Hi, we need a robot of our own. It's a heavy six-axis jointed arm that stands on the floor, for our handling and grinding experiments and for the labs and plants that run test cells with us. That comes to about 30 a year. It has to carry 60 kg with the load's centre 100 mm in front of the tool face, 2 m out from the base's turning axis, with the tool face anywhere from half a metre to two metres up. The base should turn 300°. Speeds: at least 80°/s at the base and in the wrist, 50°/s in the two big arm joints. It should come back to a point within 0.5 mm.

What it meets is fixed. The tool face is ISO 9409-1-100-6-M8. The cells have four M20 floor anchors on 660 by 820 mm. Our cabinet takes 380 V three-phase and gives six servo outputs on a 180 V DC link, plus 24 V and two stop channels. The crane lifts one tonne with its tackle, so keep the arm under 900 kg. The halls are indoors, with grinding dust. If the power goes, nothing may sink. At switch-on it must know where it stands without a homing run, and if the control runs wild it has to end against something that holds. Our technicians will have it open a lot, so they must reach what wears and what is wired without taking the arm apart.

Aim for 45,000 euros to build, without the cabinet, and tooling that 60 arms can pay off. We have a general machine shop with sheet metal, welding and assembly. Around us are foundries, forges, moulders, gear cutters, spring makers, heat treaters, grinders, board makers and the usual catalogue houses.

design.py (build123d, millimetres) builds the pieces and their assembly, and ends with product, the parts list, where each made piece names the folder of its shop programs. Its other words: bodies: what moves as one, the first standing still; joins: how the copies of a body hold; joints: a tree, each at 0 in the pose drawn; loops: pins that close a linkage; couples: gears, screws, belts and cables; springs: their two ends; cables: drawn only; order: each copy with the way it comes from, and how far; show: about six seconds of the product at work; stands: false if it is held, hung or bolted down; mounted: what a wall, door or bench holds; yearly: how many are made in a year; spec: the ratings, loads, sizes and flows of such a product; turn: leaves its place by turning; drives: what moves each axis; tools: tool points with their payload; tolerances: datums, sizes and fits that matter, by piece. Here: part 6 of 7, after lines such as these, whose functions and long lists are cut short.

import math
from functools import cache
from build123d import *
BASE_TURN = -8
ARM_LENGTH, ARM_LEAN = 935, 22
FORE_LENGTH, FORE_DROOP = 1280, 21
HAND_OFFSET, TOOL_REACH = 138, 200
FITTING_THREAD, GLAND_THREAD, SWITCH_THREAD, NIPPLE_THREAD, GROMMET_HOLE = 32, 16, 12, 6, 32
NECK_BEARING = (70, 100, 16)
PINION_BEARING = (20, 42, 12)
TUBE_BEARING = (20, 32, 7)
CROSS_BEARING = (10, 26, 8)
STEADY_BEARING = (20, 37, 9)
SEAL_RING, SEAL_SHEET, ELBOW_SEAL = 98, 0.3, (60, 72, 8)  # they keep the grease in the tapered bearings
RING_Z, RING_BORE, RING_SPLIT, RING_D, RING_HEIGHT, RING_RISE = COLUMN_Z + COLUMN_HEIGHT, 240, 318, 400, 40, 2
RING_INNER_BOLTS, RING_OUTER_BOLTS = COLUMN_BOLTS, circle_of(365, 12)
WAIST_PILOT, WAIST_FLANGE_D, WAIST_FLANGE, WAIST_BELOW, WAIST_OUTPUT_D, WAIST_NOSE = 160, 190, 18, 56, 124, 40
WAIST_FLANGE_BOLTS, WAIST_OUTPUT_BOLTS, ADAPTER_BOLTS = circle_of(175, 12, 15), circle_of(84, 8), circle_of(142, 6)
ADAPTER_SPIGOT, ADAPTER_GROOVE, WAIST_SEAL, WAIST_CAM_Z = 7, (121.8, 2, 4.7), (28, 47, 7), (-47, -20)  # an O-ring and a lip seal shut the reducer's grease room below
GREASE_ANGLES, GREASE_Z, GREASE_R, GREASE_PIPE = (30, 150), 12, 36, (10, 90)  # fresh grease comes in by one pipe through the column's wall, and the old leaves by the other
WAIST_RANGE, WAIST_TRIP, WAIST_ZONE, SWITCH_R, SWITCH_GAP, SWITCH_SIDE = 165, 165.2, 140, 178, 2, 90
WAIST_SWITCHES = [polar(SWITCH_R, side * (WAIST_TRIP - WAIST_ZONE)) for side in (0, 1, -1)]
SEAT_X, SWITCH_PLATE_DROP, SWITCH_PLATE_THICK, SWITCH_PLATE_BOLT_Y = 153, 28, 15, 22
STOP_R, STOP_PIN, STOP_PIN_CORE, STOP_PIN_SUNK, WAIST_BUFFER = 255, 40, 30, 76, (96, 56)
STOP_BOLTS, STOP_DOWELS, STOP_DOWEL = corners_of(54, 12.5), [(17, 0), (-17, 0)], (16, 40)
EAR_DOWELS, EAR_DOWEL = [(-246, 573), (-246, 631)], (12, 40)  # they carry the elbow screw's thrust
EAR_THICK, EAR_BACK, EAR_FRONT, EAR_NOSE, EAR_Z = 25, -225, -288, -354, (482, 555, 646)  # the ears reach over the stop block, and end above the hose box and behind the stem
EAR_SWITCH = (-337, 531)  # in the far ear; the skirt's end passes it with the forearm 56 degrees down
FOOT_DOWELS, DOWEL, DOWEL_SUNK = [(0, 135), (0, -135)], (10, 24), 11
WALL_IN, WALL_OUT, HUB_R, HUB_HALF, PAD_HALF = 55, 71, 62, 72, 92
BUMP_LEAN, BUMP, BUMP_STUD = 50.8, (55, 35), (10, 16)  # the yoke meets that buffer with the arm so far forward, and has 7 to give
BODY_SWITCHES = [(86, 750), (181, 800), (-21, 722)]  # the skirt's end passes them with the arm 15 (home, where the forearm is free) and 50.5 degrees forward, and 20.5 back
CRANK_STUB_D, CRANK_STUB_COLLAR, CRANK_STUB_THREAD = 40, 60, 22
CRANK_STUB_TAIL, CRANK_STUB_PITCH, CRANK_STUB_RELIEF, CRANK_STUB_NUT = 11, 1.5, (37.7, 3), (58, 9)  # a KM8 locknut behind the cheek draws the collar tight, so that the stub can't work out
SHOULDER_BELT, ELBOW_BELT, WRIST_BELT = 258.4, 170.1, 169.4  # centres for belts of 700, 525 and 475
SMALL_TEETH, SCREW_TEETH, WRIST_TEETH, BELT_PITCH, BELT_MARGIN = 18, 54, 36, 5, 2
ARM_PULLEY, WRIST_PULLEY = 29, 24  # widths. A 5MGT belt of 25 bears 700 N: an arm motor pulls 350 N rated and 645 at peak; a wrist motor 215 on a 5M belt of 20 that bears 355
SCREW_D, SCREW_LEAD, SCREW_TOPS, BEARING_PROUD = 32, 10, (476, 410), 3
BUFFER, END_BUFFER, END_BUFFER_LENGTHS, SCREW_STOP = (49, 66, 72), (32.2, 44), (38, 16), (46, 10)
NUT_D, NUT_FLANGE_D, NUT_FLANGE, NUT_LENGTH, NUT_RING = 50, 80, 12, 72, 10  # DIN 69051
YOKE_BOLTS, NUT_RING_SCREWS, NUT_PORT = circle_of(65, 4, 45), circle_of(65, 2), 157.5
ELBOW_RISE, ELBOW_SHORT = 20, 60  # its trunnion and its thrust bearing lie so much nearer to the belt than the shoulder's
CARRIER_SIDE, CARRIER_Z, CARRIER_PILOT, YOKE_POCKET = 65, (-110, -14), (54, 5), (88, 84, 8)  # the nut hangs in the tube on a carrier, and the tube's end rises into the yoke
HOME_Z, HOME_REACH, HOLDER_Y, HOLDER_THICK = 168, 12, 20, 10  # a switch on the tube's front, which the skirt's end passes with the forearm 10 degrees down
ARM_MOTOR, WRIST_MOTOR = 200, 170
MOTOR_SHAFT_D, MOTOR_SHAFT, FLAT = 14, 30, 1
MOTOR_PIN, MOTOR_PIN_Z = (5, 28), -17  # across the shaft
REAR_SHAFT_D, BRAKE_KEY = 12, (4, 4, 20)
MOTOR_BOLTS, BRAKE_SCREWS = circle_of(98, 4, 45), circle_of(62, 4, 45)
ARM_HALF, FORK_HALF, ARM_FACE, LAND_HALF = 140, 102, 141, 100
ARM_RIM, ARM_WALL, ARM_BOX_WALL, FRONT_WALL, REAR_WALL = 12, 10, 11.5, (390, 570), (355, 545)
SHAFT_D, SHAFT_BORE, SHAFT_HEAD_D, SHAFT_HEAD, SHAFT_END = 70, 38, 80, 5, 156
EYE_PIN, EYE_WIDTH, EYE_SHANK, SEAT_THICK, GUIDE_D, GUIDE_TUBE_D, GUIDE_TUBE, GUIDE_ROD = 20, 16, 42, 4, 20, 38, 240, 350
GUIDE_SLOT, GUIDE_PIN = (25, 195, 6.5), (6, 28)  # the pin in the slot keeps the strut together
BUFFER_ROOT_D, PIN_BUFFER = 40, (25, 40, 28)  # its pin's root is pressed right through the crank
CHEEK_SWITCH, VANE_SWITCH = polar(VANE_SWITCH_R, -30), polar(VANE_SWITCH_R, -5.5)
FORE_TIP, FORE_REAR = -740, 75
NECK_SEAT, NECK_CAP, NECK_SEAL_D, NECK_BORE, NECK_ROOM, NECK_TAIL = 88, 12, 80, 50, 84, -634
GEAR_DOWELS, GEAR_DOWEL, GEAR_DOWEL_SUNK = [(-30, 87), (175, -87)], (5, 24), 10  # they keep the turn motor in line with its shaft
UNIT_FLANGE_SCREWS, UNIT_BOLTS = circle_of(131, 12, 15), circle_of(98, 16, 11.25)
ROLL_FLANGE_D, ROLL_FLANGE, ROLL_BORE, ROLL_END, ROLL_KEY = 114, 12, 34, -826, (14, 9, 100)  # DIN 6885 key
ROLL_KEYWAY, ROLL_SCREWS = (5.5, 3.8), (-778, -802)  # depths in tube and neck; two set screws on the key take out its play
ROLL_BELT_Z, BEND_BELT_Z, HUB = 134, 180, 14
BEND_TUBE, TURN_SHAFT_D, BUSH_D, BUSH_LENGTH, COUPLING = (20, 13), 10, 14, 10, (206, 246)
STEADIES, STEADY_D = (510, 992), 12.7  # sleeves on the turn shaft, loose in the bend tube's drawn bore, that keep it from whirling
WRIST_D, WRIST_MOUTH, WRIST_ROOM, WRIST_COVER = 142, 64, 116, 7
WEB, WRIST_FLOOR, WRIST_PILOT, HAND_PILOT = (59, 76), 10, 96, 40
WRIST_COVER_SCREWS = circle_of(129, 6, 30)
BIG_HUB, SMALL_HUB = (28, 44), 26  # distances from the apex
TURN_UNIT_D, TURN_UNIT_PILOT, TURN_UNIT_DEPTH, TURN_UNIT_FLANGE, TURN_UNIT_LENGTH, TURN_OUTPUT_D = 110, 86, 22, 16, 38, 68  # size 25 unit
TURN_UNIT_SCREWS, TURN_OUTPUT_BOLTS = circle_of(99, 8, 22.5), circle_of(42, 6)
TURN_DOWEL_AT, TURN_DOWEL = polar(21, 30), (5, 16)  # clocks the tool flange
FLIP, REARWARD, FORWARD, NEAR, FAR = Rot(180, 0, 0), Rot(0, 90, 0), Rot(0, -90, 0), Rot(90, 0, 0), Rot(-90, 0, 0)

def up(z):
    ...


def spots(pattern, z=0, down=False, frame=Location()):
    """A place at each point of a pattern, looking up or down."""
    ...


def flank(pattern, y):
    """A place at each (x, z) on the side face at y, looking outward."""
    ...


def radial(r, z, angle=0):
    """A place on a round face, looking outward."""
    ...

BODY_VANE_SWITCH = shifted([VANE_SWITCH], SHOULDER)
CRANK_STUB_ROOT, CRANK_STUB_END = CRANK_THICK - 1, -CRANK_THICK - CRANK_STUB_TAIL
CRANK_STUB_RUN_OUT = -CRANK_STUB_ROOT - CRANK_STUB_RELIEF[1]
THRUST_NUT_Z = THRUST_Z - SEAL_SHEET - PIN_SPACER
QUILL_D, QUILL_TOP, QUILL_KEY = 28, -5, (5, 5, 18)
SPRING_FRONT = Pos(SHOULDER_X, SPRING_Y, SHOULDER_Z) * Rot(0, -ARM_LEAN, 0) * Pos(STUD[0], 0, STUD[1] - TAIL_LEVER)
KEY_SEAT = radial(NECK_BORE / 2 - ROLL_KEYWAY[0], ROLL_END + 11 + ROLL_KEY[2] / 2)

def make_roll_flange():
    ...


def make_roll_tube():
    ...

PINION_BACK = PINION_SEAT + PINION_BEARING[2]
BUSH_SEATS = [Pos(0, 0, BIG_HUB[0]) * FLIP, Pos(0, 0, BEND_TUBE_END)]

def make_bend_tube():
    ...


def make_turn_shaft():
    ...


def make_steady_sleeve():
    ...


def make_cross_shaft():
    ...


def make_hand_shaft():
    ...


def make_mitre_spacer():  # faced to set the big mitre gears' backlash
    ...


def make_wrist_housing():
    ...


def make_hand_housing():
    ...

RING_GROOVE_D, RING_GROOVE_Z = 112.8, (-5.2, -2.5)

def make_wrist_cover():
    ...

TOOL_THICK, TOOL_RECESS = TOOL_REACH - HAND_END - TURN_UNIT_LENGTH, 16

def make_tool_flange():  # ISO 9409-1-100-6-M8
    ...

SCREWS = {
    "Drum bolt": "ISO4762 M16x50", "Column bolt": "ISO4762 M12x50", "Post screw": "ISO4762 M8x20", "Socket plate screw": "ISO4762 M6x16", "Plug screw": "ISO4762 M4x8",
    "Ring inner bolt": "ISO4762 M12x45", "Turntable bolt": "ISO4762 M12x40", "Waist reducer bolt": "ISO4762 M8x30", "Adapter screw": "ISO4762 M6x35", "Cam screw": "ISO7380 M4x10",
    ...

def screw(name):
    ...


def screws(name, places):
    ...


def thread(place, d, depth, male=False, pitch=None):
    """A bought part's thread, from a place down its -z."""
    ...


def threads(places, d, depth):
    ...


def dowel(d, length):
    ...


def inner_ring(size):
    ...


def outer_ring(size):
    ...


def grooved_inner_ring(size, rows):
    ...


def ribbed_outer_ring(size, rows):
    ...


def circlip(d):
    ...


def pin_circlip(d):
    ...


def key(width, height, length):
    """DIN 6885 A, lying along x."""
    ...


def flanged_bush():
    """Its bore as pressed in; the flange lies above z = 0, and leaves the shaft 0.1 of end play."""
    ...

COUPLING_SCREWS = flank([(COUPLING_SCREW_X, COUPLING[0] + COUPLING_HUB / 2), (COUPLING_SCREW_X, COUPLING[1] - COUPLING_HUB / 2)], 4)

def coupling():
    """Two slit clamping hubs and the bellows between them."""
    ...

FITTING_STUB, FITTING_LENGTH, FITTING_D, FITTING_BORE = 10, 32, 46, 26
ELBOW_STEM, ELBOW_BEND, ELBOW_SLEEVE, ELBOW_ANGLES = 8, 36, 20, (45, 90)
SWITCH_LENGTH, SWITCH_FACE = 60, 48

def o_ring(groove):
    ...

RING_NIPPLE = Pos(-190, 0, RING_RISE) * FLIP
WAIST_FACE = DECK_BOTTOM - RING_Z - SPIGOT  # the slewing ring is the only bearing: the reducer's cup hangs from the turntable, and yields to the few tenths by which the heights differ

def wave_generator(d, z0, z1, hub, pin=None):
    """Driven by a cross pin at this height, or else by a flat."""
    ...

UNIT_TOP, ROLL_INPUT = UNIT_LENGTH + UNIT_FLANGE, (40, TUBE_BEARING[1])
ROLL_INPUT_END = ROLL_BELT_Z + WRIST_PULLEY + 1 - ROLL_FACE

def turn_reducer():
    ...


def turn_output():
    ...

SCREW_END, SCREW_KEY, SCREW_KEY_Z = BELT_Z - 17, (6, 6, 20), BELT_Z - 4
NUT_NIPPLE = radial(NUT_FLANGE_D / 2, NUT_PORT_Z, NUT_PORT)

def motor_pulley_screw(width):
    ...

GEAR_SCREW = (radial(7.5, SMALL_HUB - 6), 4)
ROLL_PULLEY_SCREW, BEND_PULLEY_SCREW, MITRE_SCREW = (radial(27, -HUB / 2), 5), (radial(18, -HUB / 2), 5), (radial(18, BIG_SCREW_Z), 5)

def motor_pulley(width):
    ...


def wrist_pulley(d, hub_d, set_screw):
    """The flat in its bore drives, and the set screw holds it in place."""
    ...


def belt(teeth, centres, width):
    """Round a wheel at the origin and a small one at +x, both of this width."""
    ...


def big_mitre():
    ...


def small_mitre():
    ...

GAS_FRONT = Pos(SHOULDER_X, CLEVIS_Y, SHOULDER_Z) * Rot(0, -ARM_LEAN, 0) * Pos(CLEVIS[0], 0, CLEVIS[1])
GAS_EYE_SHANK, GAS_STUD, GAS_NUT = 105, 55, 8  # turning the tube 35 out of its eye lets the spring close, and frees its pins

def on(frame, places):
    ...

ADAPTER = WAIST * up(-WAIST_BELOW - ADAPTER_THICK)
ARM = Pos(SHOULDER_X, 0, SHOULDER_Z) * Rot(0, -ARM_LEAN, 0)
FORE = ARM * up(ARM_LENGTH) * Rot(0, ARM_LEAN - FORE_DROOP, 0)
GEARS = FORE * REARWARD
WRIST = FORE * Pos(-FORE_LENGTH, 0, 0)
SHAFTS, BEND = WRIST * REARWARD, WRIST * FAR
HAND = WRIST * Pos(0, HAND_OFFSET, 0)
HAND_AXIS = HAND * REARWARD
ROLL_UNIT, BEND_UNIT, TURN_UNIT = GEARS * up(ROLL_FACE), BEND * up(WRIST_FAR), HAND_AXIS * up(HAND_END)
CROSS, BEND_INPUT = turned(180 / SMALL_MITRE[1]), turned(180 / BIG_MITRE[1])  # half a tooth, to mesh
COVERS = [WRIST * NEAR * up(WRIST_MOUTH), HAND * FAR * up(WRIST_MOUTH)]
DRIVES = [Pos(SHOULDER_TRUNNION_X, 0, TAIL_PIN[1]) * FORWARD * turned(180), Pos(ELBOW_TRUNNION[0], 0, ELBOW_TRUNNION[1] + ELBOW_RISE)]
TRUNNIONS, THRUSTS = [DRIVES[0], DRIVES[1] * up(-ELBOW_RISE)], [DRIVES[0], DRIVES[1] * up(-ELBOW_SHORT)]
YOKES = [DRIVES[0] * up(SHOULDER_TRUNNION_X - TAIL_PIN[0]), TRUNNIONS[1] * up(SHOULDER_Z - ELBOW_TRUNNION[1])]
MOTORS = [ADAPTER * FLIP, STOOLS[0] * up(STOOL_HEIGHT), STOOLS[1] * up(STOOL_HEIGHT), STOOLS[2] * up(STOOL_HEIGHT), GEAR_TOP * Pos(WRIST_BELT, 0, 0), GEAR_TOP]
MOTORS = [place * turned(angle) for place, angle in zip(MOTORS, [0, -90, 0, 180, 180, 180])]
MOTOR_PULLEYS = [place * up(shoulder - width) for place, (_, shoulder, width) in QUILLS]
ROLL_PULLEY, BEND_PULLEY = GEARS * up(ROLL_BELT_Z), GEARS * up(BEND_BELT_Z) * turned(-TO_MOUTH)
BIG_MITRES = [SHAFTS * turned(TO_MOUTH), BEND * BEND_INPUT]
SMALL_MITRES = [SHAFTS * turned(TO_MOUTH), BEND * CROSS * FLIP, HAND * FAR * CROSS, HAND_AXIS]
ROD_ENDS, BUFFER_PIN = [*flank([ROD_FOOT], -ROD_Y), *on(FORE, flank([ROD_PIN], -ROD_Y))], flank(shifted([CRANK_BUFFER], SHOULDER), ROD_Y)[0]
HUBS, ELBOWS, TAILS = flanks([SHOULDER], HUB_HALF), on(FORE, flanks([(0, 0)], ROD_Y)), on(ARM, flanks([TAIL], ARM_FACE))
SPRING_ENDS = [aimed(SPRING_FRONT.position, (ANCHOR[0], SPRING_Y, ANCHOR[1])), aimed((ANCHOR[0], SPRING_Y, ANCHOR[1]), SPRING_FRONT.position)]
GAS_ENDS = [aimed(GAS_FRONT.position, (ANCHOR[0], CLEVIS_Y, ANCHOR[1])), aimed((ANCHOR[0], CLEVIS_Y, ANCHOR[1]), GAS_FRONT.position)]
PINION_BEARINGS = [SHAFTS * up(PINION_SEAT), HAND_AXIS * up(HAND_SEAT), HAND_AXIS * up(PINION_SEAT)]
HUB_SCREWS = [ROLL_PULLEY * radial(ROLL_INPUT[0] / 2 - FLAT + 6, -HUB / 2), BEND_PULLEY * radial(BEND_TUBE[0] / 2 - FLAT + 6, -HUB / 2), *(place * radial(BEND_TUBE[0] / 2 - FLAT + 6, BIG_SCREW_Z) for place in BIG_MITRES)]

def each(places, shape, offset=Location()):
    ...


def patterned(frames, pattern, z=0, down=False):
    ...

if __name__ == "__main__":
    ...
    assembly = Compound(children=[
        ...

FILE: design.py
        *screws("Bend reducer screw", spots(UNIT_BOLTS, -WRIST_FLOOR, True, BEND_UNIT)),  # Bend reducer screw
        GEARS * make_roll_flange(),  # Roll flange-1
        GEARS * make_roll_tube(),  # Roll tube-1
        GEARS * KEY_SEAT * key(*ROLL_KEY),  # Roll key-1
        *screws("Roll set screw", [GEARS * radial(KEY_SEAT.position.X + ROLL_KEY[1] + 20, z) for z in ROLL_SCREWS]),  # Roll set screw
        *each(MOTOR_PULLEYS[2:], motor_pulley(WRIST_PULLEY)),  # Wrist motor pulley
        ROLL_PULLEY * wrist_pulley(ROLL_INPUT[0], 54, ROLL_PULLEY_SCREW),  # Roll pulley-1
        BEND_PULLEY * wrist_pulley(BEND_TUBE[0], 36, BEND_PULLEY_SCREW),  # Bend pulley-1
        *each([GEARS * up(z) for z in (ROLL_BELT_Z, BEND_BELT_Z)], belt(WRIST_TEETH, WRIST_BELT, WRIST_PULLEY)),  # Wrist belt
        *screws("Hub set screw", HUB_SCREWS),  # Hub set screw
        ROLL_UNIT * up(ROLL_INPUT_END - TUBE_BEARING[2]) * inner_ring(TUBE_BEARING),  # Tube inner ring-1
        ROLL_UNIT * up(ROLL_INPUT_END - TUBE_BEARING[2]) * outer_ring(TUBE_BEARING),  # Tube outer ring-1
        SHAFTS * make_bend_tube(),  # Bend tube-1
        SHAFTS * up(PINION_BACK) * pin_circlip(BEND_TUBE[0]),  # Tube circlip-1
        *each(on(SHAFTS, BUSH_SEATS), flanged_bush()),  # Shaft bush
        *each([SHAFTS * up(z) for z in STEADIES], make_steady_sleeve()),  # Steady sleeve
        GEARS * up(ROLL_END) * inner_ring(STEADY_BEARING),  # Steady inner ring-1
        GEARS * up(ROLL_END) * outer_ring(STEADY_BEARING),  # Steady outer ring-1
        SHAFTS * make_turn_shaft(),  # Turn shaft-1
        GEARS * coupling(),  # Coupling-1
        *screws("Coupling screw", on(GEARS, COUPLING_SCREWS)),  # Coupling screw
        WRIST * make_wrist_housing(),  # Wrist housing-1
        HAND * FLIP * make_hand_housing(),  # Hand housing-1
        *each(PINION_BEARINGS, inner_ring(PINION_BEARING)),  # Pinion inner ring
        *each(PINION_BEARINGS, outer_ring(PINION_BEARING)),  # Pinion outer ring
        *each(PINION_BEARINGS[:2], circlip(PINION_BEARING[1]), up(PINION_BEARING[2])),  # Pinion circlip
        SHAFTS * up(BIG_HUB[1]) * make_mitre_spacer(),  # Mitre spacer-1
        *each(BIG_MITRES, big_mitre()),  # Big mitre gear
        *each(SMALL_MITRES, small_mitre()),  # Small mitre gear
        *each([SMALL_MITRES[0], SMALL_MITRES[3]], screw("Gear set screw"), radial(TURN_SHAFT_D / 2 - FLAT + 4, SMALL_HUB - 6)),  # Gear set screw
        BEND * CROSS * make_cross_shaft(),  # Cross shaft-1
        HAND_AXIS * make_hand_shaft(),  # Hand shaft-1
        *each(COVERS, make_wrist_cover()),  # Wrist cover
        *each(COVERS, o_ring(RING_GROOVE_D), up(sum(RING_GROOVE_Z) / 2)),  # Cover O-ring
        *each(COVERS, grooved_inner_ring(CROSS_BEARING, 1), up(SMALL_HUB - WRIST_MOUTH)),  # Cross inner ring
        *each(COVERS, ribbed_outer_ring(CROSS_BEARING, 1), up(SMALL_HUB - WRIST_MOUTH)),  # Cross outer ring
        *screws("Wrist cover screw", patterned(COVERS, WRIST_COVER_SCREWS, WRIST_COVER)),  # Wrist cover screw
        TURN_UNIT * turn_reducer(),  # Turn reducer-1
        TURN_UNIT * turn_output(),  # Turn flexspline-1
        TURN_UNIT * wave_generator(TURN_OUTPUT_D - 4.2, -20, -6, (-26, 2)),  # Turn wave generator-1
        *screws("Turn reducer screw", spots(TURN_UNIT_SCREWS, TURN_UNIT_FLANGE, frame=TURN_UNIT)),  # Turn reducer screw
        TURN_UNIT * up(TURN_UNIT_LENGTH) * make_tool_flange(),  # Tool flange-1
        TURN_UNIT * Pos(*TURN_DOWEL_AT, TURN_UNIT_LENGTH - TURN_DOWEL[1] / 2) * dowel(*TURN_DOWEL),  # Tool flange dowel-1
        *screws("Tool flange screw", spots(TURN_OUTPUT_BOLTS, TOOL_REACH - TOOL_RECESS, frame=HAND_AXIS)),  # Tool flange screw
    ])


# The product

def copies(piece, *numbers):
    return [f"{piece}-{n}" for n in numbers]


def batch(piece, count, k=1):
    """The k-th lot of this many copies."""
    return copies(piece, *range((k - 1) * count + 1, k * count + 1))


def of(k, *pieces):
    return [f"{piece}-{k}" for piece in pieces]


def at(frame, *point):
    return [round(v, 3) for v in (frame * Pos(*point)).position]


def way(frame, *direction):
    return [round(v, 6) for v in ((frame * Pos(*(direction or (0, 0, 1)))).position - frame.position).normalized()]


LIGHT, GREY, DARK, BLACK = "#ecebe4 paint", "#8d9092 paint", "#3c3e40 paint", "#161616 paint"
STEEL, ALLOY, SHAFT_STEEL, SHEET, IRON, CAST_ALUMINIUM, ALUMINIUM = "mild steel S235", "alloy steel 42CrMo4", "steel C45", "steel DC01", "cast iron", "aluminium A356", "aluminium 6061-T6"
TOUGH, DUCTILE, SHAFTING, BLACKENED = "structural steel S355", "ductile iron", "hardened shaft steel", "blackened steel"

MADE = {
    "Runner": (STEEL, GREY), "Crush tube": (STEEL, GREY), "Cross tube": (STEEL, GREY), "Base plate": (STEEL, GREY), "Drum": (IRON, GREY), "Socket plate": (STEEL, GREY), "Column": (IRON, GREY),
    "Post foot": (STEEL, GREY), "Post": (STEEL, GREY), "Hose box": (STEEL, GREY), "Motor adapter": (ALUMINIUM, "aluminium"),
    "Turntable": (IRON, LIGHT), "Near ear": (STEEL, DARK), "Far ear": (STEEL, DARK), "Cable plate": (SHEET, LIGHT), "Body": (DUCTILE, LIGHT),
    "Box side": (SHEET, LIGHT), "Box back": (SHEET, LIGHT), "Box lid": (SHEET, LIGHT), "Bulkhead": (SHEET, LIGHT), "Junction board": ("FR4", "green"),
    "Pivot pin": (ALLOY, BLACKENED), "Pivot spacer": (SHAFT_STEEL, BLACKENED), "Stem": (TOUGH, LIGHT), "Stem cap": (STEEL, BLACKENED), "Yoke": (TOUGH, LIGHT), "Skirt": (STEEL, LIGHT), "Hood": (STEEL, LIGHT),
    "Shoulder belt case": (ALUMINIUM, LIGHT), "Elbow belt case": (ALUMINIUM, LIGHT), "Shoulder belt lid": (SHEET, LIGHT), "Elbow belt lid": (SHEET, LIGHT), "Stool": (ALUMINIUM, DARK), "Quill": (ALLOY, BLACKENED),
    "Screw stop": (SHAFT_STEEL, BLACKENED), "Nut ring": (TOUGH, BLACKENED), "Bend cup": (SHAFT_STEEL, BLACKENED),
    "Lower arm": (CAST_ALUMINIUM, LIGHT), "Shoulder shaft": (ALLOY, LIGHT), "Shoulder spacer": (SHAFT_STEEL, BLACKENED), "Shoulder sleeve": (SHAFT_STEEL, BLACKENED), "Near crank": (TOUGH, LIGHT), "Far crank": (TOUGH, LIGHT),
    "Rod tube": (TOUGH, LIGHT), "Rod eye": (TOUGH, LIGHT), "Hand hole cover": (SHEET, BLACK), "Clevis pin": (ALLOY, LIGHT), "Spring cap": (STEEL, BLACK), "Tail cap": (STEEL, BLACK),
    "Elbow stub": (ALLOY, BLACKENED), "Elbow spacer": (SHAFT_STEEL, BLACKENED), "Elbow cap": (ALUMINIUM, LIGHT),
    "Spring stud": (ALLOY, BLACKENED), "Anchor pin": (ALLOY, BLACKENED), "Anchor sleeve": (ALUMINIUM, LIGHT), "Anchor cap": (ALUMINIUM, LIGHT), "Spring seat": (STEEL, BLACK),
    "Guide rod": (SHAFT_STEEL, BLACKENED), "Guide tube": (SHAFT_STEEL, BLACKENED), "Balance spring": ("spring steel", BLACK),
    "Forearm": (CAST_ALUMINIUM, LIGHT), "Neck": (DUCTILE, LIGHT), "Neck inner spacer": (SHAFT_STEEL, BLACKENED), "Neck outer spacer": (SHAFT_STEEL, BLACKENED), "Neck cap": (ALUMINIUM, LIGHT),
    "Gear case": (CAST_ALUMINIUM, LIGHT), "Gear cover": (ALUMINIUM, GREY), "Hatch": (STEEL, LIGHT), "Roll flange": (TOUGH, BLACKENED), "Roll tube": (TOUGH, BLACKENED),
    "Bend tube": (SHAFTING, "steel"), "Turn shaft": (SHAFTING, "steel"), "Steady sleeve": ("phosphor bronze", "bronze"), "Cross shaft": (SHAFTING, "steel"), "Hand shaft": (ALLOY, "steel"), "Mitre spacer": (SHAFT_STEEL, BLACKENED),
    "Wrist housing": (CAST_ALUMINIUM, LIGHT), "Hand housing": (CAST_ALUMINIUM, LIGHT), "Wrist cover": (ALUMINIUM, GREY), "Tool flange": (ALLOY, "zinc steel"),
    "Stop block": (TOUGH, GREY), "Roll quill": (ALLOY, BLACKENED), "Bend quill": (ALLOY, BLACKENED), "Service hatch": (STEEL, LIGHT), "Beam cover": (SHEET, LIGHT),
    "Stop pin": (ALLOY, BLACKENED), "Switch plate": (STEEL, GREY), "Waist cam": (STEEL, BLACKENED), "Post head": (STEEL, GREY),
    "Rod stub": (ALLOY, BLACKENED), "Rod stub cap": (ALLOY, BLACKENED), "Buffer pin": (ALLOY, BLACKENED), "Belt guard": (SHEET, LIGHT), "Top hatch": (STEEL, LIGHT),
    "Trunnion fork": (TOUGH, DARK), "Trunnion pin": (ALLOY, "steel"), "Elbow stem": (TOUGH, BLACKENED), "Stem tube": (STEEL, LIGHT), "Switch holder": (ALUMINIUM, "aluminium"), "Nut carrier": (ALUMINIUM, "aluminium"),
    "Elbow yoke": (TOUGH, LIGHT), "Elbow skirt": (STEEL, LIGHT), "Crank bridge": (TOUGH, LIGHT), "Crank stub": (ALLOY, BLACKENED), "Rear cover": (SHEET, LIGHT),
}
BORES = {"Shoulder shaft": {"inside": BLACK}}
PLANNED_THREADS = {
    "Shoulder shaft": [thread(up(2 - ARM_FACE), SHAFT_D, SHAFT_END - ARM_FACE + 2, True, 2)], "Neck": [thread(up(NECK_TAIL), NECK_BEARING[0], NECK_TAIL - FORE_TIP - NECK_SEAT - 3, True, 2)],
    "Crank stub": [thread(up(CRANK_STUB_RUN_OUT), CRANK_STUB_D, CRANK_STUB_RUN_OUT - CRANK_STUB_END, True, CRANK_STUB_PITCH)],
    "Switch plate": [thread(place, SWITCH_THREAD, SWITCH_PLATE_THICK, pitch=1) for place in spots(WAIST_SWITCHES, SWITCH_PLATE_THICK)],
    "Lower arm": [thread(place, SWITCH_THREAD, ARM_WALL, pitch=1) for place in flank([CHEEK_SWITCH], ARM_HALF)],
    "Body": [thread(place, SWITCH_THREAD, WALL_OUT - WALL_IN, pitch=1) for place in flank(BODY_SWITCHES + BODY_VANE_SWITCH, WALL_OUT)],
    "Switch holder": [thread(Pos(HOME_REACH, 0, HOLDER_THICK), SWITCH_THREAD, HOLDER_THICK, pitch=1)],
    "Far ear": [thread(Pos(EAR_SWITCH[0], -EAR_SWITCH[1], EAR_THICK), SWITCH_THREAD, EAR_THICK, pitch=1)],
}


def unit(name, grams, material="steel", finish="steel", **more):
    return {"bought": name, "grams": grams, "material": material, "finish": finish, **more}


def rings(piece, name, grams=None):
    inner = 0.68 if "tapered" in name else 0.35  # a cone carries its rollers
    return {f"{piece} {ring} ring": unit(name, round(grams * share)) if grams else {"bought": name} for ring, share in (("inner", inner), ("outer", 1 - inner))}


ARM_MOTOR_NAME, WRIST_MOTOR_NAME = (f"brushless rare-earth servo motor 180 V {amps} A, {torque} N m at stall ({3 * torque} peak), up to 4000 rpm" for amps, torque in ((13, 5), (6.5, 2.5)))
BRAKE_NAME, RESOLVER_NAME = "permanent-magnet brake 24 V 0.5 A, 10 N m, holds without current", "geared twin resolver size 21, absolute over 256 turns"
WAIST_NAME, TURN_NAME = "high-torque strain wave reducer size 50, 160:1, cup type without output bearing", "high-torque strain wave reducer size 25, 100:1, with crossed roller bearing"
ROLL_NAME, BEND_NAME = ("high-torque strain wave reducer size 32, 100:1, with crossed roller bearing, hollow shaft " + str(d) for d in (ROLL_INPUT[0], BEND_TUBE[0]))
SLEWING_NAME, BALL_SCREW_NAME, GAS_NAME = "sealed crossed roller slewing bearing 240 x 400 x 42", "ball screw 32 x 10 with preloaded nut, DIN 69051", "gas traction spring 7 kN, stroke 150"
ELBOW_SCREW_NAME = "ball screw 32 x 10 with preloaded nut, square flange 65 tapped M8"
FITTING_THREADS = [thread(Location(), FITTING_THREAD, FITTING_STUB, True, 1.5)]
SWITCH_THREADS = [thread(up(SWITCH_LENGTH), SWITCH_THREAD, SWITCH_LENGTH, True, 1)]


def set_thread(hole, d):
    return [thread(*hole, hole[0].position.X - d / 2)]


def screw_threads(top, short=0):
    return [thread(up(THRUST_NUT_Z + 2 - short), 25, 12, True, 1.5), thread(up(SCREW_END) * FLIP, 6, 16), thread(up(top), 12, 24)]


def nut_thread(d, height, pitch):
    return [thread(up(height), d, height, pitch=pitch)]


BOUGHT = {
    **{name: {"bought": size} for name, size in SCREWS.items()},

    **rings("Pivot", "double-row ball bearing 4205-2RS, 25 x 52 x 18", 160), **rings("Shaft", "BEARING 6204"), **rings("Pinion", "BEARING 6004"), **rings("Tube", "BEARING 6804"), **rings("Cross", "BEARING 6000"),
    **rings("Steady", "ball bearing 6904-2RS, 20 x 37 x 9", 37), **rings("Thrust", "paired tapered roller bearing 31305 DF, 25 x 62 x 36.5", 550), **rings("Shoulder", "tapered roller bearing 32914, 70 x 100 x 20", 490),
    **rings("Crank", "double-row angular contact ball bearing 3814-2RS, 70 x 90 x 15", 190), **rings("Elbow", "tapered roller bearing 32010, 50 x 80 x 20", 370), **rings("Neck", "ball bearing 6914-2RS, 70 x 100 x 16", 340),
    **rings("Rod", "cylindrical roller bearing NUP 2205, 25 x 52 x 18, packed with grease", 170),
    **{f"{piece} circlip": unit(f"circlip {size}", grams, "spring steel", BLACKENED, flexible=True) for piece, size, grams in (("Pivot", "DIN 472 52", 8), ("Crank", "SB 90", 15), ("Pinion", "DIN 472 42", 5),
        ("Tube", "DIN 471 20", 1), ("Brake", "DIN 471 12", 0.5))},
    "Slewing inner ring": unit(SLEWING_NAME, 10500), "Slewing outer ring": unit(SLEWING_NAME, 13000, threads=threads(spots(RING_OUTER_BOLTS, RING_RISE + RING_HEIGHT), 12, 26) + [thread(RING_NIPPLE, NIPPLE_THREAD, 8)]),
    "Waist reducer": unit(WAIST_NAME, 5000, threads=threads(spots(ADAPTER_BOLTS, -WAIST_BELOW, True), 6, 14)), "Waist wave generator": unit(WAIST_NAME, 1300),
    "Waist flexspline": unit(WAIST_NAME, 2600, threads=threads(spots(WAIST_OUTPUT_BOLTS, WAIST_FACE), 12, 24)),
    "Roll flexspline": unit(ROLL_NAME, 1500), "Roll output": unit(ROLL_NAME, 1100, threads=threads(spots(UNIT_BOLTS, down=True), 6, 16)), "Roll wave generator": unit(ROLL_NAME, 600),
    "Bend flexspline": unit(BEND_NAME, 1500), "Bend reducer": unit(BEND_NAME, 1100, threads=threads(spots(UNIT_BOLTS, down=True), 6, 16)), "Bend wave generator": unit(BEND_NAME, 500),
    "Turn reducer": unit(TURN_NAME, 900), "Turn flexspline": unit(TURN_NAME, 450, threads=threads(spots(TURN_OUTPUT_BOLTS, TURN_UNIT_LENGTH), 8, 17)), "Turn wave generator": unit(TURN_NAME, 200),
    "Arm motor": unit(ARM_MOTOR_NAME, 4200, finish="#9a9c9e paint", threads=threads(spots(BRAKE_SCREWS, ARM_MOTOR), 4, 11)), "Arm motor rotor": unit(ARM_MOTOR_NAME, 2000, finish="copper"),
    "Wrist motor": unit(WRIST_MOTOR_NAME, 3400, finish="aluminium", threads=threads(spots(BRAKE_SCREWS, WRIST_MOTOR), 4, 11)), "Wrist motor rotor": unit(WRIST_MOTOR_NAME, 1600, finish="copper"),
    "Brake": unit(BRAKE_NAME, 800, finish="white paint"), "Brake disc": unit(BRAKE_NAME, 100), "Resolver": unit(RESOLVER_NAME, 400, "aluminium", "#9a9c9e paint"), "Resolver rotor": unit(RESOLVER_NAME, 250, finish="copper"),
    "Elbow ball screw": unit(ELBOW_SCREW_NAME, 2550, threads=screw_threads(SCREW_TOPS[1], ELBOW_SHORT)), "Elbow ball nut": unit(ELBOW_SCREW_NAME, 850, threads=threads(spots(YOKE_BOLTS, CARRIER_Z[0]), 8, NUT_FLANGE)),
    "Ball screw": unit(BALL_SCREW_NAME, 2600, threads=screw_threads(SCREW_TOPS[0])),
    "Ball nut": unit(BALL_SCREW_NAME, 850, threads=[thread(NUT_NIPPLE, NIPPLE_THREAD, 8)]),
    "Thrust nut": unit("locknut DIN 981 KM5, M25 x 1.5", 28, threads=nut_thread(25, 7, 1.5)),
    "Crank stub nut": unit("locknut DIN 981 KM8, M40 x 1.5", 85, threads=nut_thread(CRANK_STUB_D, CRANK_STUB_NUT[1], CRANK_STUB_PITCH)),
    **{name: unit("locknut DIN 981 KM14, M70 x 2", 240, threads=nut_thread(70, 12, 2)) for name in ("Shoulder nut", "Neck nut")},
    "Motor pulley": unit("timing pulley 18-5MGT-25, bore 14 with keyway", 90, threads=set_thread(motor_pulley_screw(ARM_PULLEY), MOTOR_SHAFT_D)),
    "Screw pulley": unit("timing pulley 54-5MGT-25, bore 20 with keyway", 390, "aluminium", "aluminium"),
    "Wrist motor pulley": unit("timing pulley 18-5M-20, bore 14 with keyway", 80, threads=set_thread(motor_pulley_screw(WRIST_PULLEY), MOTOR_SHAFT_D)),
    "Roll pulley": unit("timing pulley 36-5M-20, bore 40 with flat", 320, threads=set_thread(ROLL_PULLEY_SCREW, ROLL_INPUT[0] - 2 * FLAT)),
    "Bend pulley": unit("timing pulley 36-5M-20, bore 20 with flat", 470, threads=set_thread(BEND_PULLEY_SCREW, BEND_TUBE[0] - 2 * FLAT)),
    **{name: unit(f"timing belt {size}", grams, "rubber", "black rubber") for name, size, grams in (("Shoulder belt", "700-5MGT-25", 70), ("Elbow belt", "525-5MGT-25", 52), ("Wrist belt", "475-5M-20", 33))},
    "Big mitre gear": unit("hardened mitre gear, module 1.5, 40 teeth, bore with flat", 190, threads=set_thread(MITRE_SCREW, BEND_TUBE[0] - 2 * FLAT)),
    "Small mitre gear": unit("hardened mitre gear, module 1.25, 20 teeth, bore with flat", 22, threads=set_thread(GEAR_SCREW, TURN_SHAFT_D - 2 * FLAT)),
    **{f"{piece} key": unit("parallel key DIN 6885 A {} x {} x {}".format(*size), grams) for piece, size, grams in (("Quill", QUILL_KEY, 3), ("Screw", SCREW_KEY, 5), ("Roll", ROLL_KEY, 95), ("Brake", BRAKE_KEY, 2))},
    "Pulley washer": unit("shaft end washer 6.6 x 28 x 3", 14), "Coupling": unit("bellows coupling 10 x 14 with clamping hubs, 10 N m", 60, "aluminium", "aluminium", threads=threads([place * up(-4.75) for place in COUPLING_SCREWS], 4, 11)),
    "Shaft bush": unit("flanged sintered bronze bush 10 x 14 x 12, bore E7, which closes to 10.04 in its seat", 7, "sintered bronze", "bronze"),
    **{name: unit("polyurethane buffer sleeve {:.0f} x {} x {}, {} Shore A".format(*size, shore), grams, "TPU", "black rubber") for name, size, shore, grams in (
        ("Elbow buffer", BUFFER, 95, 130), ("Shoulder end buffer", (*END_BUFFER, END_BUFFER_LENGTHS[0]), 90, 32),
        ("Elbow end buffer", (*END_BUFFER, END_BUFFER_LENGTHS[1]), 90, 14), ("Pin buffer", PIN_BUFFER, 95, 26), ("Waist buffer", (STOP_PIN, *WAIST_BUFFER), 95, 400))},
    "Shoulder buffer": unit("polyurethane bump stop 55 x 35, 90 Shore A, on a steel plate with an M10 stud", 140, "TPU", "black rubber", threads=[thread(FLIP, *BUMP_STUD, True)]),
    "Shoulder seal": unit("Nilos sealing ring 32914 AV", 9, finish="zinc steel"), "Thrust seal": unit("Nilos sealing ring 31305 AV", 4, finish="zinc steel"),
    **{name: unit("radial shaft seal {} x {} x {}, NBR".format(*size), grams, "rubber NBR", "black rubber") for name, size, grams in (("Elbow seal", ELBOW_SEAL, 12), ("Waist seal", WAIST_SEAL, 10))},
    "Adapter O-ring": {"bought": f"ORING {ADAPTER_GROOVE[0]}x2"}, "Adapter plug": unit("bore plug 8", 0.5, "TPE", "#55585a plastic"),
    "Grease pipe": unit("grease nipple extension M6, 90 long", 48, finish="zinc steel", threads=[thread(Location(), NIPPLE_THREAD, 7, True), thread(up(GREASE_PIPE[1]), NIPPLE_THREAD, 8)]),
    "Relief valve": unit("grease relief valve M6, opens at 0.3 bar", 2, finish="zinc steel", threads=[thread(Location(), NIPPLE_THREAD, 5, True)]),
    "Grease nipple": unit("grease nipple DIN 71412 A, M6", 3, finish="zinc steel", threads=[thread(Location(), NIPPLE_THREAD, 5, True)]),
    "Bulkhead seal": unit("self-adhesive EPDM foam strip 20 x 30", 12, "foam", "black rubber"),
    "Neck seal": unit("radial shaft seal 80 x 100 x 8, NBR", 30, "rubber NBR", "black rubber"), "Cover O-ring": {"bought": f"ORING {RING_GROOVE_D}x2"},
    "Gas spring tube": unit(GAS_NAME, 2100, finish=LIGHT, threads=[thread(up(GAS_EYE_SHANK + GAS_NUT + 4), 16, GAS_STUD + GAS_NUT + 4, True)]), "Gas spring rod": unit(GAS_NAME, 1400, finish=BLACKENED),
    "Gas spring eye": unit("long rod eye M16, bore 20, with self-lubricating bronze bush", 300, finish=LIGHT, threads=[thread(up(GAS_EYE_SHANK), 16, GAS_STUD + 4)]), "Gas spring nut": {"bought": "ISO4035 M16"},
    "Spring eye": unit("rod eye M12, bore 20, with self-lubricating bronze bush", 170, finish=BLACKENED, threads=[thread(up(EYE_SHANK), 12, 22)]),
    **{name: {"bought": "ISO2338 {}x{}".format(*size)} for name, size in (("Body dowel", DOWEL), ("Gear case dowel", DOWEL), ("Ear dowel", EAR_DOWEL), ("Gear cover dowel", GEAR_DOWEL), ("Tool flange dowel", TURN_DOWEL), ("Motor pin", MOTOR_PIN), ("Guide pin", GUIDE_PIN), ("Stop dowel", STOP_DOWEL))},
    "Stud washer": {"bought": "ISO7089 M12"}, "Stool washer": {"bought": "ISO7089 M6"},
    "Clevis bush": unit("solid bronze bush 20 x 24 x 16, with grease groove", 19, "phosphor bronze", "bronze"), "Standoff": {"bought": "STANDOFF M3x12"},
    "Floor anchor": unit("floor anchor M20 with nut and washer, drawn above the floor", 330, finish="zinc steel"),
    "Base plug": unit("modular industrial connector size 10 B with hood and one lever, 500 V, three Han CD modules: 9 contacts of 40 A, 12 of 10 A, and earth", 520, "aluminium", GREY),
    "Base signal plug": unit("industrial connector size 24 B with hood and one lever, 250 V, Han 108 DD insert: 108 gold-plated contacts of 10 A, and earth", 720, "aluminium", GREY),
    "Conduit fitting": unit("conduit fitting M32 x 1.5", 45, "PA6", "#b9b9b4 plastic", threads=FITTING_THREADS),
    **{name: unit(f"conduit elbow {angle} degrees, M32 x 1.5", grams, "PA6", finish, threads=FITTING_THREADS)
       for name, angle, grams, finish in zip(("Conduit bend", "Conduit elbow"), ELBOW_ANGLES, (60, 75), ("#b9b9b4 plastic", "#d8d8d2 plastic"))},
    "Fitting nut": unit("conduit locknut M32 x 1.5", 18, "brass", "brass", threads=nut_thread(FITTING_THREAD, 5, 1.5)), "Gland": {"bought": "GLAND M16"},
    "Post bush": unit("rubber cable bush 34 x 40 x 6", 5, "rubber", "black rubber"), "Loom clip": unit("screw-on cable clip for a bundle of 30", 4, "PA6", "#b9b9b4 plastic"),
    "Arm loom clip": unit("screw-on cable clip for a bundle of 24", 3, "PA6", "#b9b9b4 plastic"),
    "Wrist loom clip": unit("screw-on cable clip for a bundle of 26", 3, "PA6", "#b9b9b4 plastic"), "Cable clip": unit("screw-on cable clip for a cable of 7", 1, "PA6", "#b9b9b4 plastic"), "Earth lug": unit("ring terminal M5, 2.5 mm2", 1, "copper", "tin"), "Earth nut": {"bought": "ISO4032 M5"},
    "Earth washer": unit("serrated lock washer DIN 6798 A 5.3", 0.3, "spring steel", "zinc steel"), "Grommet": unit("cable grommet for a 32 hole", 5, "rubber", "black rubber"),
    "Power block": unit("finger-safe plug-in terminal block, 30 ways, 500 V 32 A", 130, "PA6", "#b9b9b4 plastic"), "Terminal block": unit("finger-safe plug-in terminal block, 60 ways, 250 V 10 A", 110, "PA6", "#b9b9b4 plastic"),
    **{name: unit(f"inductive proximity switch M12 x 1, 24 V, range 4, normally {rest}", 35, "brass", "nickel", threads=SWITCH_THREADS) for name, rest in (("Proximity switch", "closed"), ("Range switch", "open"))},
    "Switch nut": {"bought": "ISO4035 M12x1"},
    "Hose box plug": unit("tube end plug 50 x 50", 11, "TPE", "#55585a plastic"), "Hood plug": unit("tube end plug 90 x 90", 30, "TPE", "#ecebe4 plastic"),
    "Rod foot plug": unit("bore plug 52", 14, "TPE", "#4a4c4e plastic"), "Rod head plug": unit("bore plug 52", 14, "TPE", "#ecebe4 plastic"),
    "Stem plug": unit("blanking plug 40 x 40", 6, "TPE", "#3c3e40 plastic"), "Rating plate": unit("self-adhesive aluminium rating plate 45 x 38", 2, "aluminium", "aluminium"),
    "Window plug": unit("blanking plug 38 x 50", 4, "TPE", "#3c3e40 plastic"), "Crank plug": unit("flat bore plug 52", 4, "TPE", "#ecebe4 plastic"), "Roof plug": unit("bore plug 20", 3, "TPE", "#ecebe4 plastic"),
    "Trunnion bush": unit("self-lubricating bronze bush 25 x 28 x 12", 13, "phosphor bronze", "bronze"), "Loom bush": unit("rubber cable bush 44 x 50 x 16", 9, "rubber", "black rubber"),
}


def pivot_inner(*numbers):
    return [name for k in numbers for name in of(k, "Pivot inner ring", "Pivot pin", "Pivot spacer", "Pivot screw")]


def pivot_outer(*numbers):
    return [name for k in numbers for name in of(k, "Pivot outer ring", "Pivot circlip")]


def motor_pair(k):
    """Motors 1 to 6: waist, shoulder, elbow, roll, bend, turn."""
    return of(k, "Arm motor", "Arm motor rotor") if k <= 3 else of(k - 3, "Wrist motor", "Wrist motor rotor")


def motor_screws(k):
    return batch("Bend motor screw", 4) if k == 5 else batch("Motor screw", 4, min(k, 5))


def stator_parts(k):
    return [motor_pair(k)[0], *of(k, "Brake", "Resolver"), *batch("Brake screw", 4, k), *motor_screws(k)]


def earthed(k):
    return [*of(k, "Earth lug", "Earth washer"), [*batch("Earth bolt", 2), *batch("Earth screw", 2)][k - 1]]


def rotor_parts(k):
    return [motor_pair(k)[1], *of(k, "Brake disc", "Brake key", "Brake circlip", "Resolver rotor"), *[f"Motor pin-{k}"] * (k < 6)]


QUILL_NAMES, PULLEY_NAMES = [*batch("Quill", 2), "Roll quill-1", "Bend quill-1"], batch("Motor pulley", 2) + batch("Wrist motor pulley", 2)
SWITCH_NAMES = batch("Proximity switch", 7) + batch("Range switch", 3)


def quill_parts(k):
    """Quills 1 to 4: shoulder, elbow, roll, bend."""
    return [QUILL_NAMES[k - 1], PULLEY_NAMES[k - 1], *of(k, "Quill key", "Pulley set screw"), f"Shaft inner ring-{k + 2}"]


SPINDLES = [of(1, "Ball screw", "Ball nut"), of(1, "Elbow ball screw", "Elbow ball nut")]
STEM_PARTS = [[*of(1, "Stem", "Stem plug"), *pivot_inner(1, 2)],
              [*of(1, "Elbow stem", "Stem tube", "Window plug", "Switch holder"), *batch("Trunnion pin", 2), *batch("Stem tube screw", 2), *batch("Holder screw", 2), SWITCH_NAMES[5], "Switch nut-6"]]
YOKE_PARTS = [[*of(1, "Yoke", "Skirt", "Nut ring"), *batch("Ball nut screw", 4), *batch("Nut ring screw", 2)],
              [*of(1, "Elbow yoke", "Elbow skirt", "Nut carrier", "Elbow buffer", "Hood", "Hood plug"), *batch("Carrier screw", 4), *copies("Skirt screw", 9, 10)]]


def screw_drive_bodies(k, name):
    title, (spindle, nut) = name.capitalize(), SPINDLES[k - 1]
    return {
        f"{name} drive": [*STEM_PARTS[k - 1], *of(k, "Rating plate", "Stem cap", "Thrust outer ring", "Shaft outer ring", "Stool"), f"Shaft outer ring-{k + 2}", *of(1, f"{title} belt case", f"{title} belt lid", f"{title} belt"),
                          *batch("Stem cap screw", 4, k), *batch("Stem bolt", 4, k), *batch("Stool washer", 4, k), *batch("Stool screw", 4, k), *batch("Belt lid screw", 5, k), *stator_parts(k + 1), f"Grease nipple-{k + 6}"],
        f"{name} screw": [spindle, *of(k, "Thrust inner ring", "Thrust nut", "Shaft inner ring", "Screw pulley", "Screw key", "Pulley washer", "Pulley screw", "Screw stop", "Stop screw"), f"{title} end buffer-1",
                          *batch("Thrust seal", 2, k), f"Pivot spacer-{k + 6}"],
        f"{name} nut": [nut, *YOKE_PARTS[k - 1], f"Grease nipple-{k + 2}", *batch("Skirt screw", 4, k), *pivot_inner(2 * k + 1, 2 * k + 2)],
        f"{name} rotor": [*rotor_parts(k + 1), *quill_parts(k)],
    }


BODIES = {
    "base": ["Base plate-1", "Drum-1", "Column-1", "Slewing inner ring-1", "Waist reducer-1"],
    "body": ["Turntable-1", "Body-1", "Slewing outer ring-1", "Waist flexspline-1", *batch("Turntable bolt", 20), *batch("Cam screw", 2), *of(1, "Waist cam", "Stop pin", "Waist buffer", "Shoulder buffer", "Near ear", "Far ear", "Cable plate", "Box back", "Box lid", "Bulkhead", "Junction board"),
             *batch("Near ear bolt", 3), *batch("Far ear bolt", 3), *batch("Body bolt", 8), *batch("Body dowel", 2), *batch("Beam cover", 2), *batch("Beam cover screw", 4), *batch("Box side", 2), *batch("Box screw", 6), *batch("Box lid screw", 8), *batch("Grommet", 6),
             *batch("Terminal screw", 4), *batch("Ear dowel", 4), *of(1, "Power block", "Terminal block", "Bulkhead seal", "Loom clip"), *batch("Cable clip", 2), *batch("Clip screw", 2), *earthed(2), "Earth nut-2",
             *of(1, "Trunnion fork", "Rear cover", "Roof plug", "Loom bush", "Loom clip screw"), *batch("Trunnion bush", 2), *batch("Rear cover screw", 4),
             *batch("Standoff", 4), *batch("Board screw", 4), *pivot_outer(1, 2), *batch("Shoulder outer ring", 2), *of(1, "Anchor pin", "Anchor sleeve", "Anchor cap", "Anchor screw"),
             *copies("Conduit fitting", 3, 4, 5), *copies("Fitting nut", 3, 4, 5), *SWITCH_NAMES[3:5], *SWITCH_NAMES[6:9], *copies("Switch nut", 4, 5, 7, 8, 9), *batch("Grease nipple", 2)],
    "lower arm": [*of(1, "Lower arm", "Shoulder shaft", "Shoulder sleeve", "Shoulder nut", "Hand hole cover", "Spring cap", "Tail cap", "Spring stud", "Stud washer", "Stud screw", "Clevis pin", "Clevis screw", "Conduit bend"), "Conduit fitting-6",
                  *batch("Shoulder inner ring", 2), *batch("Crank inner ring", 2), *batch("Shoulder spacer", 4), *batch("Hand hole screw", 2), *batch("Tail cap screw", 6), *pivot_outer(3, 4),
                  *batch("Elbow outer ring", 2), *batch("Elbow cap", 2), *batch("Elbow cap screw", 12), *earthed(3), *batch("Arm loom clip", 2), *batch("Arm clip screw", 2),
                  *batch("Shoulder seal", 2), *batch("Elbow seal", 2), *copies("Grease nipple", 5, 6, 9), SWITCH_NAMES[9], "Switch nut-10"],
    "forearm": [*of(1, "Forearm", "Gear case", "Gear cover", "Hatch", "Neck cap", "Neck seal", "Neck outer spacer", "Roll flexspline", "Bend cup", "Service hatch", "Top hatch", "Blanking screw"), *earthed(4), *batch("Neck outer ring", 2), *batch("Neck screw", 4), *batch("Gear case bolt", 4),
                *batch("Gear cover screw", 10), *batch("Hatch screw", 14), *batch("Reducer flange screw", 12), "Stool-3", *batch("Shaft outer ring", 2, 3), *batch("Stool washer", 4, 3), *batch("Roll stool screw", 4), *stator_parts(4), *stator_parts(5), *stator_parts(6),
                *batch("Belt guard", 2), *batch("Guard screw", 4), *batch("Wrist loom clip", 2), "Clip screw-3", "Floor clip screw-1", *batch("Gear case dowel", 2), *batch("Gear cover dowel", 2),
                *batch("Wrist belt", 2), *batch("Gland", 6), "Conduit elbow-1", "Terminal block-2", *batch("Terminal screw", 2, 3), *of(1, "Rod stub", "Rod stub screw"), *of(2, "Rod inner ring", "Rod stub cap"),
                *(name for k in (1, 2) for name in of(k, "Elbow stub", "Elbow spacer", "Elbow inner ring", "Stub screw"))],
    "wrist": [*of(1, "Neck", "Neck inner spacer", "Neck nut", "Roll output", "Roll flange", "Roll tube", "Roll key", "Steady outer ring", "Wrist housing", "Bend reducer", "Pinion outer ring", "Pinion circlip", "Wrist cover", "Cover O-ring", "Cross outer ring"),
              *batch("Neck inner ring", 2), *copies("Neck screw", *range(5, 13)), *batch("Roll flange screw", len(UNIT_BOLTS)), *batch("Roll set screw", 2), *batch("Bend reducer screw", len(UNIT_BOLTS)), *batch("Wrist cover screw", 6)],
    "hand": [*of(1, "Hand housing", "Bend flexspline", "Turn reducer"), *of(2, "Pinion outer ring", "Pinion circlip", "Wrist cover", "Cover O-ring", "Cross outer ring"), *batch("Reducer flange screw", 12, 2),
             "Pinion outer ring-3", *batch("Wrist cover screw", 6, 2), *batch("Turn reducer screw", 8)],
    "flange": ["Tool flange-1", "Tool flange dowel-1", "Turn flexspline-1", *batch("Tool flange screw", 6)],
    "waist rotor": [*rotor_parts(1), "Waist wave generator-1"],
    **screw_drive_bodies(1, "shoulder"), **screw_drive_bodies(2, "elbow"),
    "crank": [*of(1, "Near crank", "Far crank", "Crank bridge", "Crank plug", "Crank stub", "Crank stub nut", "Crank stub screw", "Rod inner ring", "Rod stub cap", "Buffer pin", "Pin buffer"), *batch("Crank outer ring", 2), *batch("Crank circlip", 2),
              *pivot_outer(5, 6)],
    "tie rod": [*of(1, "Rod tube", "Rod foot plug", "Rod head plug"), *batch("Rod eye", 2), *batch("Rod outer ring", 2), *copies("Pivot circlip", 7, 8)],
    "spring tube": ["Guide tube-1", *of(2, "Spring eye", "Spring seat"), "Balance spring-1"], "spring rod": of(1, "Guide rod", "Guide pin", "Spring eye", "Spring seat"),
    "gas tube": of(1, "Gas spring tube", "Gas spring eye", "Gas spring nut"), "gas rod": of(1, "Gas spring rod", "Clevis bush"),
    "roll rotor": [*rotor_parts(4), *quill_parts(3)],
    "roll input": of(1, "Roll wave generator", "Roll pulley", "Tube outer ring", "Hub set screw"),
    "bend rotor": [*rotor_parts(5), *quill_parts(4)],
    "bend shaft": [*of(1, "Bend tube", "Bend pulley", "Tube inner ring", "Tube circlip", "Steady inner ring", "Pinion inner ring", "Mitre spacer", "Big mitre gear"), *batch("Shaft bush", 2), *copies("Hub set screw", 2, 3)],
    "bend input": ["Bend wave generator-1", "Big mitre gear-2", "Hub set screw-4"],
    "turn rotor": [*rotor_parts(6), *of(1, "Coupling", "Turn shaft", "Small mitre gear", "Gear set screw"), *batch("Steady sleeve", 2), *batch("Coupling screw", 2)],
    "cross shaft": ["Cross shaft-1", *copies("Small mitre gear", 2, 3), *batch("Cross inner ring", 2)],
    "hand shaft": ["Hand shaft-1", "Small mitre gear-4", "Gear set screw-2", *copies("Pinion inner ring", 2, 3), "Turn wave generator-1"],
}

PRESSED = [  # bearing rings, bushes, pins and dowels with their interference; plugs by their soft ribs
    *zip(copies("Shaft inner ring", 3, 4, 5, 6), QUILL_NAMES), *zip(batch("Motor pin", 5), ["Waist wave generator-1", *QUILL_NAMES]),
    *(pair for k in (1, 2) for pair in ((f"Shoulder outer ring-{k}", "Body-1"), (f"Elbow outer ring-{k}", "Lower arm-1"), (f"Trunnion pin-{k}", "Elbow stem-1"), (f"Stop dowel-{k}", "Column-1"), (f"Adapter plug-{k}", "Motor adapter-1"),
                                        of(k, "Cross outer ring", "Wrist cover"), (f"Trunnion bush-{k}", "Trunnion fork-1"), (f"Shaft bush-{k}", "Bend tube-1"), (f"Hose box plug-{k}", "Hose box-1"))),
    of(1, "Rod stub", "Forearm"), of(1, "Crank stub", "Near crank"), of(1, "Crank plug", "Near crank"), of(1, "Rod foot plug", "Rod eye"), ("Rod head plug-1", "Rod eye-2"),
    of(1, "Stem plug", "Stem"), of(1, "Window plug", "Stem tube"), of(1, "Roof plug", "Body"), of(1, "Loom bush", "Body"),
    *((name, "Turntable-1") for name in batch("Body dowel", 2) + batch("Ear dowel", 4)), *((name, "Bulkhead-1") for name in batch("Standoff", 4)),
    ("Post bush-1", "Post foot-1"), ("Post bush-2", "Hose box-1"), ("Hood plug-1", "Hood-1"), ("Anchor pin-1", "Body-1"), ("Neck seal-1", "Neck cap-1"), ("Guide pin-1", "Guide rod-1"),
    *((name, "Gear case-1") for name in batch("Gear case dowel", 2) + batch("Gear cover dowel", 2)), *((name, "Lower arm-1") for name in batch("Elbow seal", 2)), ("Tool flange dowel-1", "Turn flexspline-1"),
    of(1, "Stop pin", "Turntable"), of(1, "Buffer pin", "Far crank"), of(1, "Waist seal", "Motor adapter"), of(1, "Clevis bush", "Gas spring rod"),
    ("Tube outer ring-1", "Roll wave generator-1"), ("Steady outer ring-1", "Roll tube-1"), *((name, "Hand shaft-1") for name in copies("Pinion inner ring", 2, 3)),
]
WELDED = [  # MIG fillets and butts; the crush tubes are tacked through the runners' open ends
    *((name, "Base plate-1") for name in batch("Runner", 2) + batch("Cross tube", 2)), *zip(batch("Crush tube", 4), copies("Runner", 1, 2, 2, 1)),
    ("Post-1", "Post foot-1"), ("Post-1", "Post head-1"), ("Post head-1", "Hose box-1"), *((name, "Box back-1") for name in batch("Box side", 2)),
    *((name, "Rod tube-1") for name in batch("Rod eye", 2)), ("Roll flange-1", "Roll tube-1"),
    *((name, "Crank bridge-1") for name in of(1, "Near crank", "Far crank")), *((name, "Trunnion fork-1") for name in of(1, "Near ear", "Far ear")),
]
SNAPPED = zip(batch("Grommet", 6), ["Bulkhead-1"] * 3 + batch("Box side", 2) + ["Cable plate-1"])
GLUED = [  # the buffers with contact adhesive, the foam and the rating plates by their own; with retaining compound the steady sleeves, the resolvers' rotors and a hub that a flat drives
    *(pair for k, title in ((1, "Shoulder"), (2, "Elbow")) for pair in ((f"{title} end buffer-1", f"Screw stop-{k}"), of(k, "Rating plate", "Stool"), (f"Steady sleeve-{k}", "Turn shaft-1"))),
    of(1, "Waist buffer", "Stop pin"), of(1, "Pin buffer", "Buffer pin"), of(1, "Elbow buffer", "Elbow ball nut"),
    ("Bulkhead seal-1", "Box lid-1"), ("Turn wave generator-1", "Hand shaft-1"), *((f"Resolver rotor-{k}", motor_pair(k)[1]) for k in range(1, 7)),
]
CLAMPED = [("Coupling-1", "Turn shaft-1"), ("Coupling-1", motor_pair(6)[1])]
JOINS = [[*pair, how] for how, pairs in (("press", PRESSED), ("weld", WELDED), ("snap", SNAPPED), ("glue", GLUED), ("clamp", CLAMPED)) for pair in pairs]

ACROSS, NODDING, UPWARD = [0, 1, 0], [0, -1, 0], [0, 0, 1]


def hinge(name, parent, moves, frame, axis=None, **more):
    return {"name": name, "type": "hinge", "on": parent, "moves": moves, "at": at(frame), "axis": axis or way(frame), **more}


def spinner(name, parent, frame):
    return hinge(name, parent, name, frame)


def slide(name, parent, frame):
    return {"name": name, "type": "slide", "on": parent, "moves": name, "at": at(frame), "axis": way(frame)}


JOINTS = [
    hinge("waist", "base", "body", up(RING_Z), range=[BASE_TURN - WAIST_RANGE, BASE_TURN + WAIST_RANGE]),
    # The parallelogram keeps the forearm's angle to the floor while the shoulder moves, and the elbow's range is that angle's, 10 up to 55 down; here both count from the lower arm
    hinge("shoulder", "body", "lower arm", ARM, NODDING, range=[-20 - ARM_LEAN, 50 - ARM_LEAN], after={"elbow": 7}),
    hinge("elbow", "lower arm", "forearm", FORE, NODDING, range=[-10 - FORE_DROOP, 55 - FORE_DROOP]),
    hinge("roll", "forearm", "wrist", SHAFTS, range=[-180, 180]),
    hinge("bend", "wrist", "hand", BEND, range=[0, 255]),
    hinge("turn", "hand", "flange", HAND_AXIS * up(TOOL_REACH), range=[-180, 180]),
    hinge("crank", "lower arm", "crank", HUBS[0] * up(14), NODDING), hinge("tie rod", "crank", "tie rod", ROD_ENDS[0] * up(13), NODDING),
    *(joint for k, name in enumerate(("shoulder", "elbow")) for joint in (
        hinge(f"{name} drive", "body", f"{name} drive", TRUNNIONS[k], NODDING), slide(f"{name} nut", f"{name} drive", YOKES[k]),
        spinner(f"{name} screw", f"{name} drive", DRIVES[k]), spinner(f"{name} rotor", f"{name} drive", MOTORS[k + 1]))),
    hinge("spring tube", "body", "spring tube", SPRING_ENDS[1], NODDING), slide("spring rod", "spring tube", SPRING_ENDS[1]),
    hinge("gas tube", "body", "gas tube", GAS_ENDS[1], NODDING), slide("gas rod", "gas tube", GAS_ENDS[1]),
    spinner("waist rotor", "base", ADAPTER), spinner("roll rotor", "forearm", MOTORS[3] * FLIP), spinner("roll input", "forearm", ROLL_UNIT),
    # The bend and turn motors stand on the forearm, and make good what roll and bend drag round; here bend shaft and turn rotor count from the wrist, and the cross shaft from the hand
    spinner("bend rotor", "forearm", MOTORS[4]), spinner("bend shaft", "wrist", SHAFTS), spinner("bend input", "wrist", BEND),
    spinner("turn rotor", "wrist", SHAFTS), spinner("cross shaft", "hand", BEND), spinner("hand shaft", "hand", HAND_AXIS),
]
LOOPS = [
    {"between": ["tie rod", "forearm"], "at": at(ROD_ENDS[1] * up(13)), "axis": ACROSS},
    {"between": ["shoulder nut", "lower arm"], "at": at(YOKES[0]), "axis": ACROSS}, {"between": ["elbow nut", "crank"], "at": at(YOKES[1]), "axis": ACROSS},
    {"between": ["spring rod", "lower arm"], "at": at(SPRING_FRONT), "axis": ACROSS}, {"between": ["gas rod", "lower arm"], "at": at(GAS_FRONT), "axis": ACROSS},
]


def reduced(follows, drive, ratio, *between):
    return {"follows": follows, "drive": drive, "ratio": ratio, "between": list(between), "unit": True}


def belted(follows, drive, band, *between):
    return {"follows": follows, "drive": drive, "between": list(between), "belt": band}


def geared(follows, drive, ratio, *between):
    return {"follows": follows, "drive": drive, "ratio": ratio, "between": list(between)}


COUPLES = [
    reduced("waist rotor", "waist", -160, "Waist wave generator-1", "Waist flexspline-1"),
    *(couple for k, name in enumerate(("shoulder", "elbow"), 1) for couple in (
        reduced(f"{name} screw", f"{name} nut", -360 / SCREW_LEAD, *SPINDLES[k - 1]),
        belted(f"{name} rotor", f"{name} screw", f"{name.capitalize()} belt-1", *of(k, "Motor pulley", "Screw pulley")))),
    reduced("roll input", "roll", 100, "Roll wave generator-1", "Roll output-1"), belted("roll rotor", "roll input", "Wrist belt-1", "Wrist motor pulley-1", "Roll pulley-1"),
    reduced("bend input", "bend", -100, "Bend wave generator-1", "Bend flexspline-1"), geared("bend shaft", "bend input", -1, *batch("Big mitre gear", 2)),
    belted("bend rotor", "bend shaft", "Wrist belt-2", "Wrist motor pulley-2", "Bend pulley-1"),
    reduced("hand shaft", "turn", -100, "Turn wave generator-1", "Turn flexspline-1"), geared("cross shaft", "hand shaft", -1, *batch("Small mitre gear", 2, 2)),
    geared("turn rotor", "cross shaft", 1, *batch("Small mitre gear", 2)),
]


# Order of assembly

def put(names, direction=None, travel=None):
    return {"put": names if isinstance(names, list) else [names], **({"from": direction, "travel": travel} if direction else {})}


def group(name, steps, direction=None, travel=None):
    return [{"group": name, "steps": steps}, put("@" + name, direction, travel)]


def pair(piece, k=1):
    return of(k, f"{piece} inner ring", f"{piece} outer ring")


def back(direction):
    return [-v for v in direction]


def in_turn(names, direction, travel):
    return [put(name, direction, travel) for name in names]
